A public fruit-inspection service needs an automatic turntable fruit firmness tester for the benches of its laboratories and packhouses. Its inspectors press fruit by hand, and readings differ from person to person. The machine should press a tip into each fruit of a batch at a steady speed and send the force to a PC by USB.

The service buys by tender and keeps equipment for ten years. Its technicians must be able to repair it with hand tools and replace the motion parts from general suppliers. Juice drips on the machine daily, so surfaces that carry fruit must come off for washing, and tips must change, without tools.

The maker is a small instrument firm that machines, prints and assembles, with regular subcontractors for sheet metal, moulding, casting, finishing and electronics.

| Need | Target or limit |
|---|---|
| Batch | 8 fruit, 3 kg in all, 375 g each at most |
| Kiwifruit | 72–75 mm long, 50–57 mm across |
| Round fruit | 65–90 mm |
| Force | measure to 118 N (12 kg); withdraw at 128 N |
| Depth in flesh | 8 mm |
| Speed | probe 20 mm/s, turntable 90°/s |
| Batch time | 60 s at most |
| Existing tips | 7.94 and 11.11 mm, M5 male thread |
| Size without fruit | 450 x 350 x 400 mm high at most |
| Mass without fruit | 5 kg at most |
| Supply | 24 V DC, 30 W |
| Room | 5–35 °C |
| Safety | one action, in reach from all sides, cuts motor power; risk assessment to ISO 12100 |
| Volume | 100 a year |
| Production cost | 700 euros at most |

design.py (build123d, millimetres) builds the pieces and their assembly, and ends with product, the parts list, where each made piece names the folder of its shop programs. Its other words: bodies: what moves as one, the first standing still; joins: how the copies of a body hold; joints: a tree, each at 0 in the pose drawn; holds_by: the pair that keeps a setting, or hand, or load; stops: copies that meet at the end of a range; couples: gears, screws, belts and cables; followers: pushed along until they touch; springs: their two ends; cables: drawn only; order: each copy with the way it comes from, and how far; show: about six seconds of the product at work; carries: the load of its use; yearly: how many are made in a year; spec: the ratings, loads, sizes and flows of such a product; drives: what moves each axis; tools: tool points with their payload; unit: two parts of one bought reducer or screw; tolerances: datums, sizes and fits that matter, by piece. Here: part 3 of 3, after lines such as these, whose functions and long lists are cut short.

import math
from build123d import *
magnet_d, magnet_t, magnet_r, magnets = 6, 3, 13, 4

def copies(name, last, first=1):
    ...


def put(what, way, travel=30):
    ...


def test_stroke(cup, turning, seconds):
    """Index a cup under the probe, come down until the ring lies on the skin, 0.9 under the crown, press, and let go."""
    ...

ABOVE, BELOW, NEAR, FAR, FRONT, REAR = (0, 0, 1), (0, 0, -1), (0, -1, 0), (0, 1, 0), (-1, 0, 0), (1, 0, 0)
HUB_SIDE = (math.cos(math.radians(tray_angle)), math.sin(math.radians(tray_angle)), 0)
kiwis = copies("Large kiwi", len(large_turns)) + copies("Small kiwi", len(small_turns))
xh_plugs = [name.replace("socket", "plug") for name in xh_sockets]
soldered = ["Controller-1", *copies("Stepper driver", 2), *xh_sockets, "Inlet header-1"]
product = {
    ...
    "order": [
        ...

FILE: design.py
        # The base is closed last: with the floor lying beside it, the leads are plugged in and clipped, then laid in the open notches
        {"group": "board", "steps": [put("Main board-1", ABOVE), put(soldered, ABOVE)]},
        {"group": "floor", "steps": [
            put("Floor plate-1", ABOVE), put(copies("Standoff", 4), BELOW), put(copies("Foot", 4), BELOW), put("@board", ABOVE), put(copies("Board screw", 4), ABOVE),
            put([*xh_plugs, "Inlet plug-1"], ABOVE), put("USB plug-1", REAR), put(copies("Cable clip", 2), ABOVE), put(copies("Clip screw", 2), ABOVE),
        ]},
        put("@floor", BELOW, 50),
        put(copies("Floor screw", 5), BELOW),
        put("Stripper spring-1", BELOW, 40),
        put("Stripper ring-1", BELOW),
        put("Tip-1", BELOW, 40),
        {"group": "seat", "steps": [put("Tray seat-1", ABOVE), put("Drive pin-1", ABOVE)]},
        # The seat is clamped with its face 0.2 above the anvil and the glides, set with a straight edge and a feeler
        put("@seat", ABOVE),
        put("Hub screw-1", HUB_SIDE),
        # The magnets' glue sets with the disc on a flat steel plate, which draws them flush with its underside
        {"group": "tray", "steps": [
            put("Tray disc-1", ABOVE), put("Hub-1", ABOVE), put(copies("Hub magnet", magnets), BELOW),
            put("Cup ring-1", ABOVE), put(copies("Ring screw", 4), ABOVE), put(copies("Ring nut", 4), BELOW),
        ]},
        # The tray is set on the spigot at any angle, and turned until it drops over the pin
        put("@tray", ABOVE, 60),
        put(kiwis, ABOVE, 60),
    ],
    "show": [*test_stroke(6, 0.7, 1.1), *test_stroke(5, 0.5, 0.3), *test_stroke(4, 0.5, 0.4), {"move": {"probe": 0}, "seconds": 0.9}],
    # Each upper bush is pressed through the plate into the body, so the two are screwed together and reamed as a pair
    "tolerances": {"together": [["Carriage plate", "Carriage body"]]},
    "carries": [{"on": ["Cup ring-1"], "newtons": 30}],
    "spec": {
        "grams": 3500, "volts": 24, "watts": 30,
        "loads": [{"on": "Tip-1", "newtons": 128, "way": list(ABOVE)}, {"on": "Anvil-1", "newtons": 128, "way": list(BELOW)}],
        "mates": [["Tip adapter-1", "M5"]],
    },
}
